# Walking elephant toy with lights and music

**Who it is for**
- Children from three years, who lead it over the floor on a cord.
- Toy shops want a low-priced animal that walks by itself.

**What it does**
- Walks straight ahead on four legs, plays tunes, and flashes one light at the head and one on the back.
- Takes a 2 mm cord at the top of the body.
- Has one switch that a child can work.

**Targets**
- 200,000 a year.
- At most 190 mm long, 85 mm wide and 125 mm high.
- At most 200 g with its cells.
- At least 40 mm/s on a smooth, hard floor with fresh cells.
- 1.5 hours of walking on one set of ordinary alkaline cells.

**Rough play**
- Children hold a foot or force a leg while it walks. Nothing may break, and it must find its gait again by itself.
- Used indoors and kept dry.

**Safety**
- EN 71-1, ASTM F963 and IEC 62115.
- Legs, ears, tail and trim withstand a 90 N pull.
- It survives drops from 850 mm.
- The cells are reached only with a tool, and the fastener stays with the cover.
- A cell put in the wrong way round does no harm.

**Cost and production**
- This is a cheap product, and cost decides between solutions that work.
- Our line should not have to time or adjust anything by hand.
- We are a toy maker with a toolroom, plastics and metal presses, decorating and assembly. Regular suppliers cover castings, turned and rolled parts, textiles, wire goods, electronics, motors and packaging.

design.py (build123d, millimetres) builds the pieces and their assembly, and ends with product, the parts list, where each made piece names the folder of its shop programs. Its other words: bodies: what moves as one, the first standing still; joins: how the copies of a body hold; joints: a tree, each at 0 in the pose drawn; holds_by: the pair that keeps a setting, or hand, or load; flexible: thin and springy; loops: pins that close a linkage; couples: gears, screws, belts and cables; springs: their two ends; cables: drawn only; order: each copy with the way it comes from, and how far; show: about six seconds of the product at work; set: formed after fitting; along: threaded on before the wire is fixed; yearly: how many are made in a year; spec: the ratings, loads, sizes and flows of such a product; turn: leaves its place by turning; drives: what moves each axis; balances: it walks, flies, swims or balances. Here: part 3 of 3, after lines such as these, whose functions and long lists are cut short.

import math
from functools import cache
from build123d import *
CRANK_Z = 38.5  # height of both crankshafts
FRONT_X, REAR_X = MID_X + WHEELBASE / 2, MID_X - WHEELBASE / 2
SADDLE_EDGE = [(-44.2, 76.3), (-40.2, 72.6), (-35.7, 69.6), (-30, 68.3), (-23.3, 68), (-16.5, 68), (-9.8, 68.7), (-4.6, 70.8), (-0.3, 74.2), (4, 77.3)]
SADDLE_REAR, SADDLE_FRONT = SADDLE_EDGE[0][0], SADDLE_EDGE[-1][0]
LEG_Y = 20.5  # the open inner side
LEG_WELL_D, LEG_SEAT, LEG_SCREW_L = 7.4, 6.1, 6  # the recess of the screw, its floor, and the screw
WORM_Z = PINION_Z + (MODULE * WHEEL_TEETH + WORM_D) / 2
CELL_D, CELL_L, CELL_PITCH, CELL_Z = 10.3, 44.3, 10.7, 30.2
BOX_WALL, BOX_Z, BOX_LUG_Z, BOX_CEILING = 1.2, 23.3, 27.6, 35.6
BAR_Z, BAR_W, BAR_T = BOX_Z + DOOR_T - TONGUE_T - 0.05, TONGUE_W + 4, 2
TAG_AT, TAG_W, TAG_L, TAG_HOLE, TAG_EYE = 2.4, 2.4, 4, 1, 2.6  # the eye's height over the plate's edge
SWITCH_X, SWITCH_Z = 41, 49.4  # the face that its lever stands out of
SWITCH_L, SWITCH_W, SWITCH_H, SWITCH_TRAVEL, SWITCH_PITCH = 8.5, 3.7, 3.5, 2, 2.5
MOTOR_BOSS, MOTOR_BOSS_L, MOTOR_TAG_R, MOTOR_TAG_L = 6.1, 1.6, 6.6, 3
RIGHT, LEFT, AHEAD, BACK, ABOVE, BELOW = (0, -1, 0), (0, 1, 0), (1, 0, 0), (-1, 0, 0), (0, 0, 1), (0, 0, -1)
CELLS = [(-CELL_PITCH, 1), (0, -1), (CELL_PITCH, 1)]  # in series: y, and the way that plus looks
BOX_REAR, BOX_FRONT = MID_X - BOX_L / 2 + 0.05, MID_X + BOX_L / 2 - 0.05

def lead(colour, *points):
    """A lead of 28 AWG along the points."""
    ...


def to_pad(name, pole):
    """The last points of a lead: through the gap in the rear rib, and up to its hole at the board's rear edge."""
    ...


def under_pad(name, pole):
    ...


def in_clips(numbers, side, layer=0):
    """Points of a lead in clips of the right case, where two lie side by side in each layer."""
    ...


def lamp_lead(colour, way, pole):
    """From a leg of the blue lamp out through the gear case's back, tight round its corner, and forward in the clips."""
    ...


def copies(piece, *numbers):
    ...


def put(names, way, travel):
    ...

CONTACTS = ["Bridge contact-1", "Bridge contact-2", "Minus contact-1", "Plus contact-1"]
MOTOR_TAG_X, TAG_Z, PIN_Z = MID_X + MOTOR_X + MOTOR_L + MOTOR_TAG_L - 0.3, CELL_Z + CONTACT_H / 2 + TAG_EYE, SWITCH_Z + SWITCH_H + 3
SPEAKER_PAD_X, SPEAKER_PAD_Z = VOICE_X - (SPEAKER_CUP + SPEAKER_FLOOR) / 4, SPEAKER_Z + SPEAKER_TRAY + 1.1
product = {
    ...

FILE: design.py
    # One rail: 4.5 V from three AAA cells to J1, 0.25 A walking and 0.67 A stalled.
    # Motor: J2, 0.18 A walking and 0.6 A stalled, behind a resettable fuse that holds 0.25 A and trips by 0.5 A, and driven by a 5 A MOSFET from the voice chip.
    # Slide switch (0.5 A, the only stop): J3. It carries only the 0.07 A of chip, lamps and speaker; when it is off, the MOSFET's gate is pulled down and the motor stops.
    # A Schottky diode guards the chip against reversed cells and the motor's dips.
    # Blue lamp: pads D3, from the chip. Speaker: pads LS1, from its transistor. The red lamp stands on the board.
    # Motor, lamp, contacts, switch and speaker get their leads before they go in. These are laid in the clips on the open side of the gearbox and soldered to the board
    "cables": [
        lead("red", (BOX_FRONT, -CELL_PITCH - TAG_AT, TAG_Z), (1.5, -12, 38.6), (-5, -10.3, 39.2), *in_clips((0, 1), -1), (-6.6, -9.5, 60.7), *in_clips((3, 4), -1),
             (16.4, -9.6, 62), (20.5, -7.6, 62), (23.4, -2.5, 62.6), (25.8, 3.4, 65), *to_pad("supply", 0)),
        lead("black", (BOX_REAR, CELL_PITCH + TAG_AT, TAG_Z), (-37.5, 10, 38.2), (-35, 2, 38.2), (-33, -7, 38.2), (-27, -11.5, 37.6), (-18, -12, 37.4), (-12, -10.4, 39),
             *in_clips((0, 1), 1), (-7.2, -9.5, 61.4), *in_clips((3, 4), 1), (16.4, -9.6, 63), (19.6, -6.8, 63.3), (21.8, -1.5, 63.8), (24.6, 6, 65.2), *to_pad("supply", 1)),
        lead("orange", (MOTOR_TAG_X, 0, CRANK_Z + WORM_Z + MOTOR_TAG_R), (18.6, 0.4, 68.3), (23, 1.4, 66.9), *to_pad("motor", 0)),
        lead("brown", (MOTOR_TAG_X, 0, CRANK_Z + WORM_Z - MOTOR_TAG_R), (22, -0.8, 58.3), (26.5, -1.6, 63.8), *to_pad("motor", 1)),
        lamp_lead("blue", -1, 0),
        lamp_lead("white", 1, 1),
        lead("red", (SWITCH_X, 0, PIN_Z), (37.5, 1.4, 56.8), (31, 3, 56.8), (27.6, 3.4, 60.5), (30, 3.6, 64.6), (34, 5, 65), (37.6, 9.4, 66.2), *under_pad("switch", 0)),
        lead("red", (SWITCH_X + SWITCH_PITCH, 0, PIN_Z), (41, 3.4, 57.2), (31, 6.8, 56.8), (27.6, 7.2, 60.5), (30, 7.2, 64.6), (35, 7.6, 64.6), (40.6, 10, 65.8), *under_pad("switch", 1)),
        lead("yellow", (SPEAKER_PAD_X, 1.4, SPEAKER_PAD_Z), (36.6, 0, 66.6), (41, -6, 66.6), (46.6, -10, 66.8), *under_pad("speaker", 0)),
        lead("yellow", (SPEAKER_PAD_X, -1.4, SPEAKER_PAD_Z), (36.3, -4.4, 65.4), (39.5, -8.4, 65.6), (43, -10.6, 66.6), *under_pad("speaker", 1)),
    ],
    "order": [
        {"group": "motor", "steps": [{"put": ["Motor-1", "Motor shaft-1"]}, put(["Worm-1"], BACK, 12)]},
        *[{"group": f"shaft {k}", "steps": [{"put": [f"Crank disc-{2 * k}"]}, put([f"Crankshaft-{k}"], RIGHT, 12)]} for k in (1, 2)],
        # The left discs and their crank pins sit in a nest, which holds the front shaft flat down and the rear one flat up until all gears mesh. Teeth, pins, journals and dogs get plastics grease before the case closes
        {"group": "gearbox", "steps": [
            {"put": ["Left gear case-1"]},
            put(copies("Gear pin", 1, 2, 3, 4, 5), RIGHT, 25),
            put(["@shaft 1"], LEFT, 40), put(["@shaft 2"], LEFT, 40),
            put(copies("Crank gear", 1, 2), RIGHT, 35), put(copies("Clutch spring", 1, 2), RIGHT, 30),
            put(copies("Idler gear", 2, 4), RIGHT, 25), put(copies("Idler gear", 1, 3), RIGHT, 25),
            put(["Worm wheel-1"], RIGHT, 25),
            put(["@motor"], RIGHT, 25), put(["Blue LED-1"], RIGHT, 12),
            put(["Right gear case-1"], RIGHT, 30), put(copies("Screw", 4, 5), RIGHT, 20),
            put(copies("Crank disc", 1, 3), RIGHT, 12)]},
        *[{"group": f"contact {k + 1}", "steps": [{"put": [CONTACTS[k]]}, put([f"Cell spring-{k + 1}"], (way, 0, 0), 5)]} for k, (_, way) in enumerate(CELLS)],
        {"group": "battery box", "steps": [{"put": ["Battery box-1"]}, *[put([name], BELOW, 20) for name in ("@contact 1", "@contact 2", "@contact 3", "Plus contact-1")]]},
        {"group": "switch", "steps": [{"put": ["Slide switch-1", "Slide switch lever-1"]}, put(["Switch knob-1"], BELOW, 8)]},
        {"group": "board", "steps": [{"put": ["Sound board-1"]}, put(["Red LED-1"], ABOVE, 8)]},
        {"put": ["Left shell-1"]},
        put(["@gearbox"], RIGHT, 45), put(["@battery box"], RIGHT, 30), put(["@switch"], RIGHT, 12),
        put(["Speaker-1", "Speaker cone-1"], RIGHT, 22), put(["@board"], RIGHT, 22),
        put(["Right shell-1"], RIGHT, 45), put(copies("Screw", 1, 2, 3), RIGHT, 45),
        put(["Head cap lens-1"], ABOVE, 18),
        {"put": ["Saddle lens-1"], "turn": {"at": [SADDLE_REAR, 0, SADDLE_EDGE[0][1] + 1], "axis": list(RIGHT), "angle": 14}, "path": [[1, 0, 6], [0, 0, 14]]},
        put(["Right front leg-1", "Right rear leg-1"], RIGHT, 20), put(copies("Leg screw", 1, 3), RIGHT, 20),
        put(["Right ear-1"], RIGHT, 15), put(["Screw-6"], RIGHT, 15),
        put(["Left front leg-1", "Left rear leg-1"], LEFT, 20), put(copies("Leg screw", 2, 4), LEFT, 20),
        put(["Left ear-1"], LEFT, 15), put(["Screw-7"], LEFT, 15),
        put(copies("Cell", 1, 2, 3), BELOW, 18),
        {"put": ["Battery door-1"], "turn": {"at": [BOX_REAR - BOX_WALL - 0.4, 0, BAR_Z], "axis": list(LEFT), "angle": 12}, "path": [[3.8, 0, -0.8], [0, 0, -12]]},
        put(["Door screw-1"], BELOW, 14),  # the first time, it forms its thread through the door; after that it stays in it
    ],
    "show": [{"move": {"switch": SWITCH_TRAVEL}, "seconds": 0.6}, {"light": True, "seconds": 0.5}, {"move": {"front crank": 2160}, "seconds": 4.9, "steady": True}],
    # Mass, power and running time are estimates: 130 g, and 35 g of cells
    "spec": {"size": [170, 74, 110], "grams": 165, "volts": 4.5, "watts": 1.4, "run_hours": 1.5, "use": "toy", "drop_mm": 850,
             # The pull of the toy standards, along and across a leg, on an ear and on the tail
             "loads": [{"on": "Right front leg-1", "newtons": 90, "way": list(BELOW), "at": [FRONT_X, -LEG_Y - LEG_SEAT, 10]},
                       {"on": "Right rear leg-1", "newtons": 90, "way": list(BACK), "at": [REAR_X + 8, -LEG_Y - LEG_SEAT, 10]},
                       {"on": "Right ear-1", "newtons": 90, "way": list(BACK), "at": [12, -34, 92]},
                       {"on": "Left shell-1", "newtons": 90, "way": [-0.6, 0, -0.8], "at": [-72, 2, 50]}]},
}
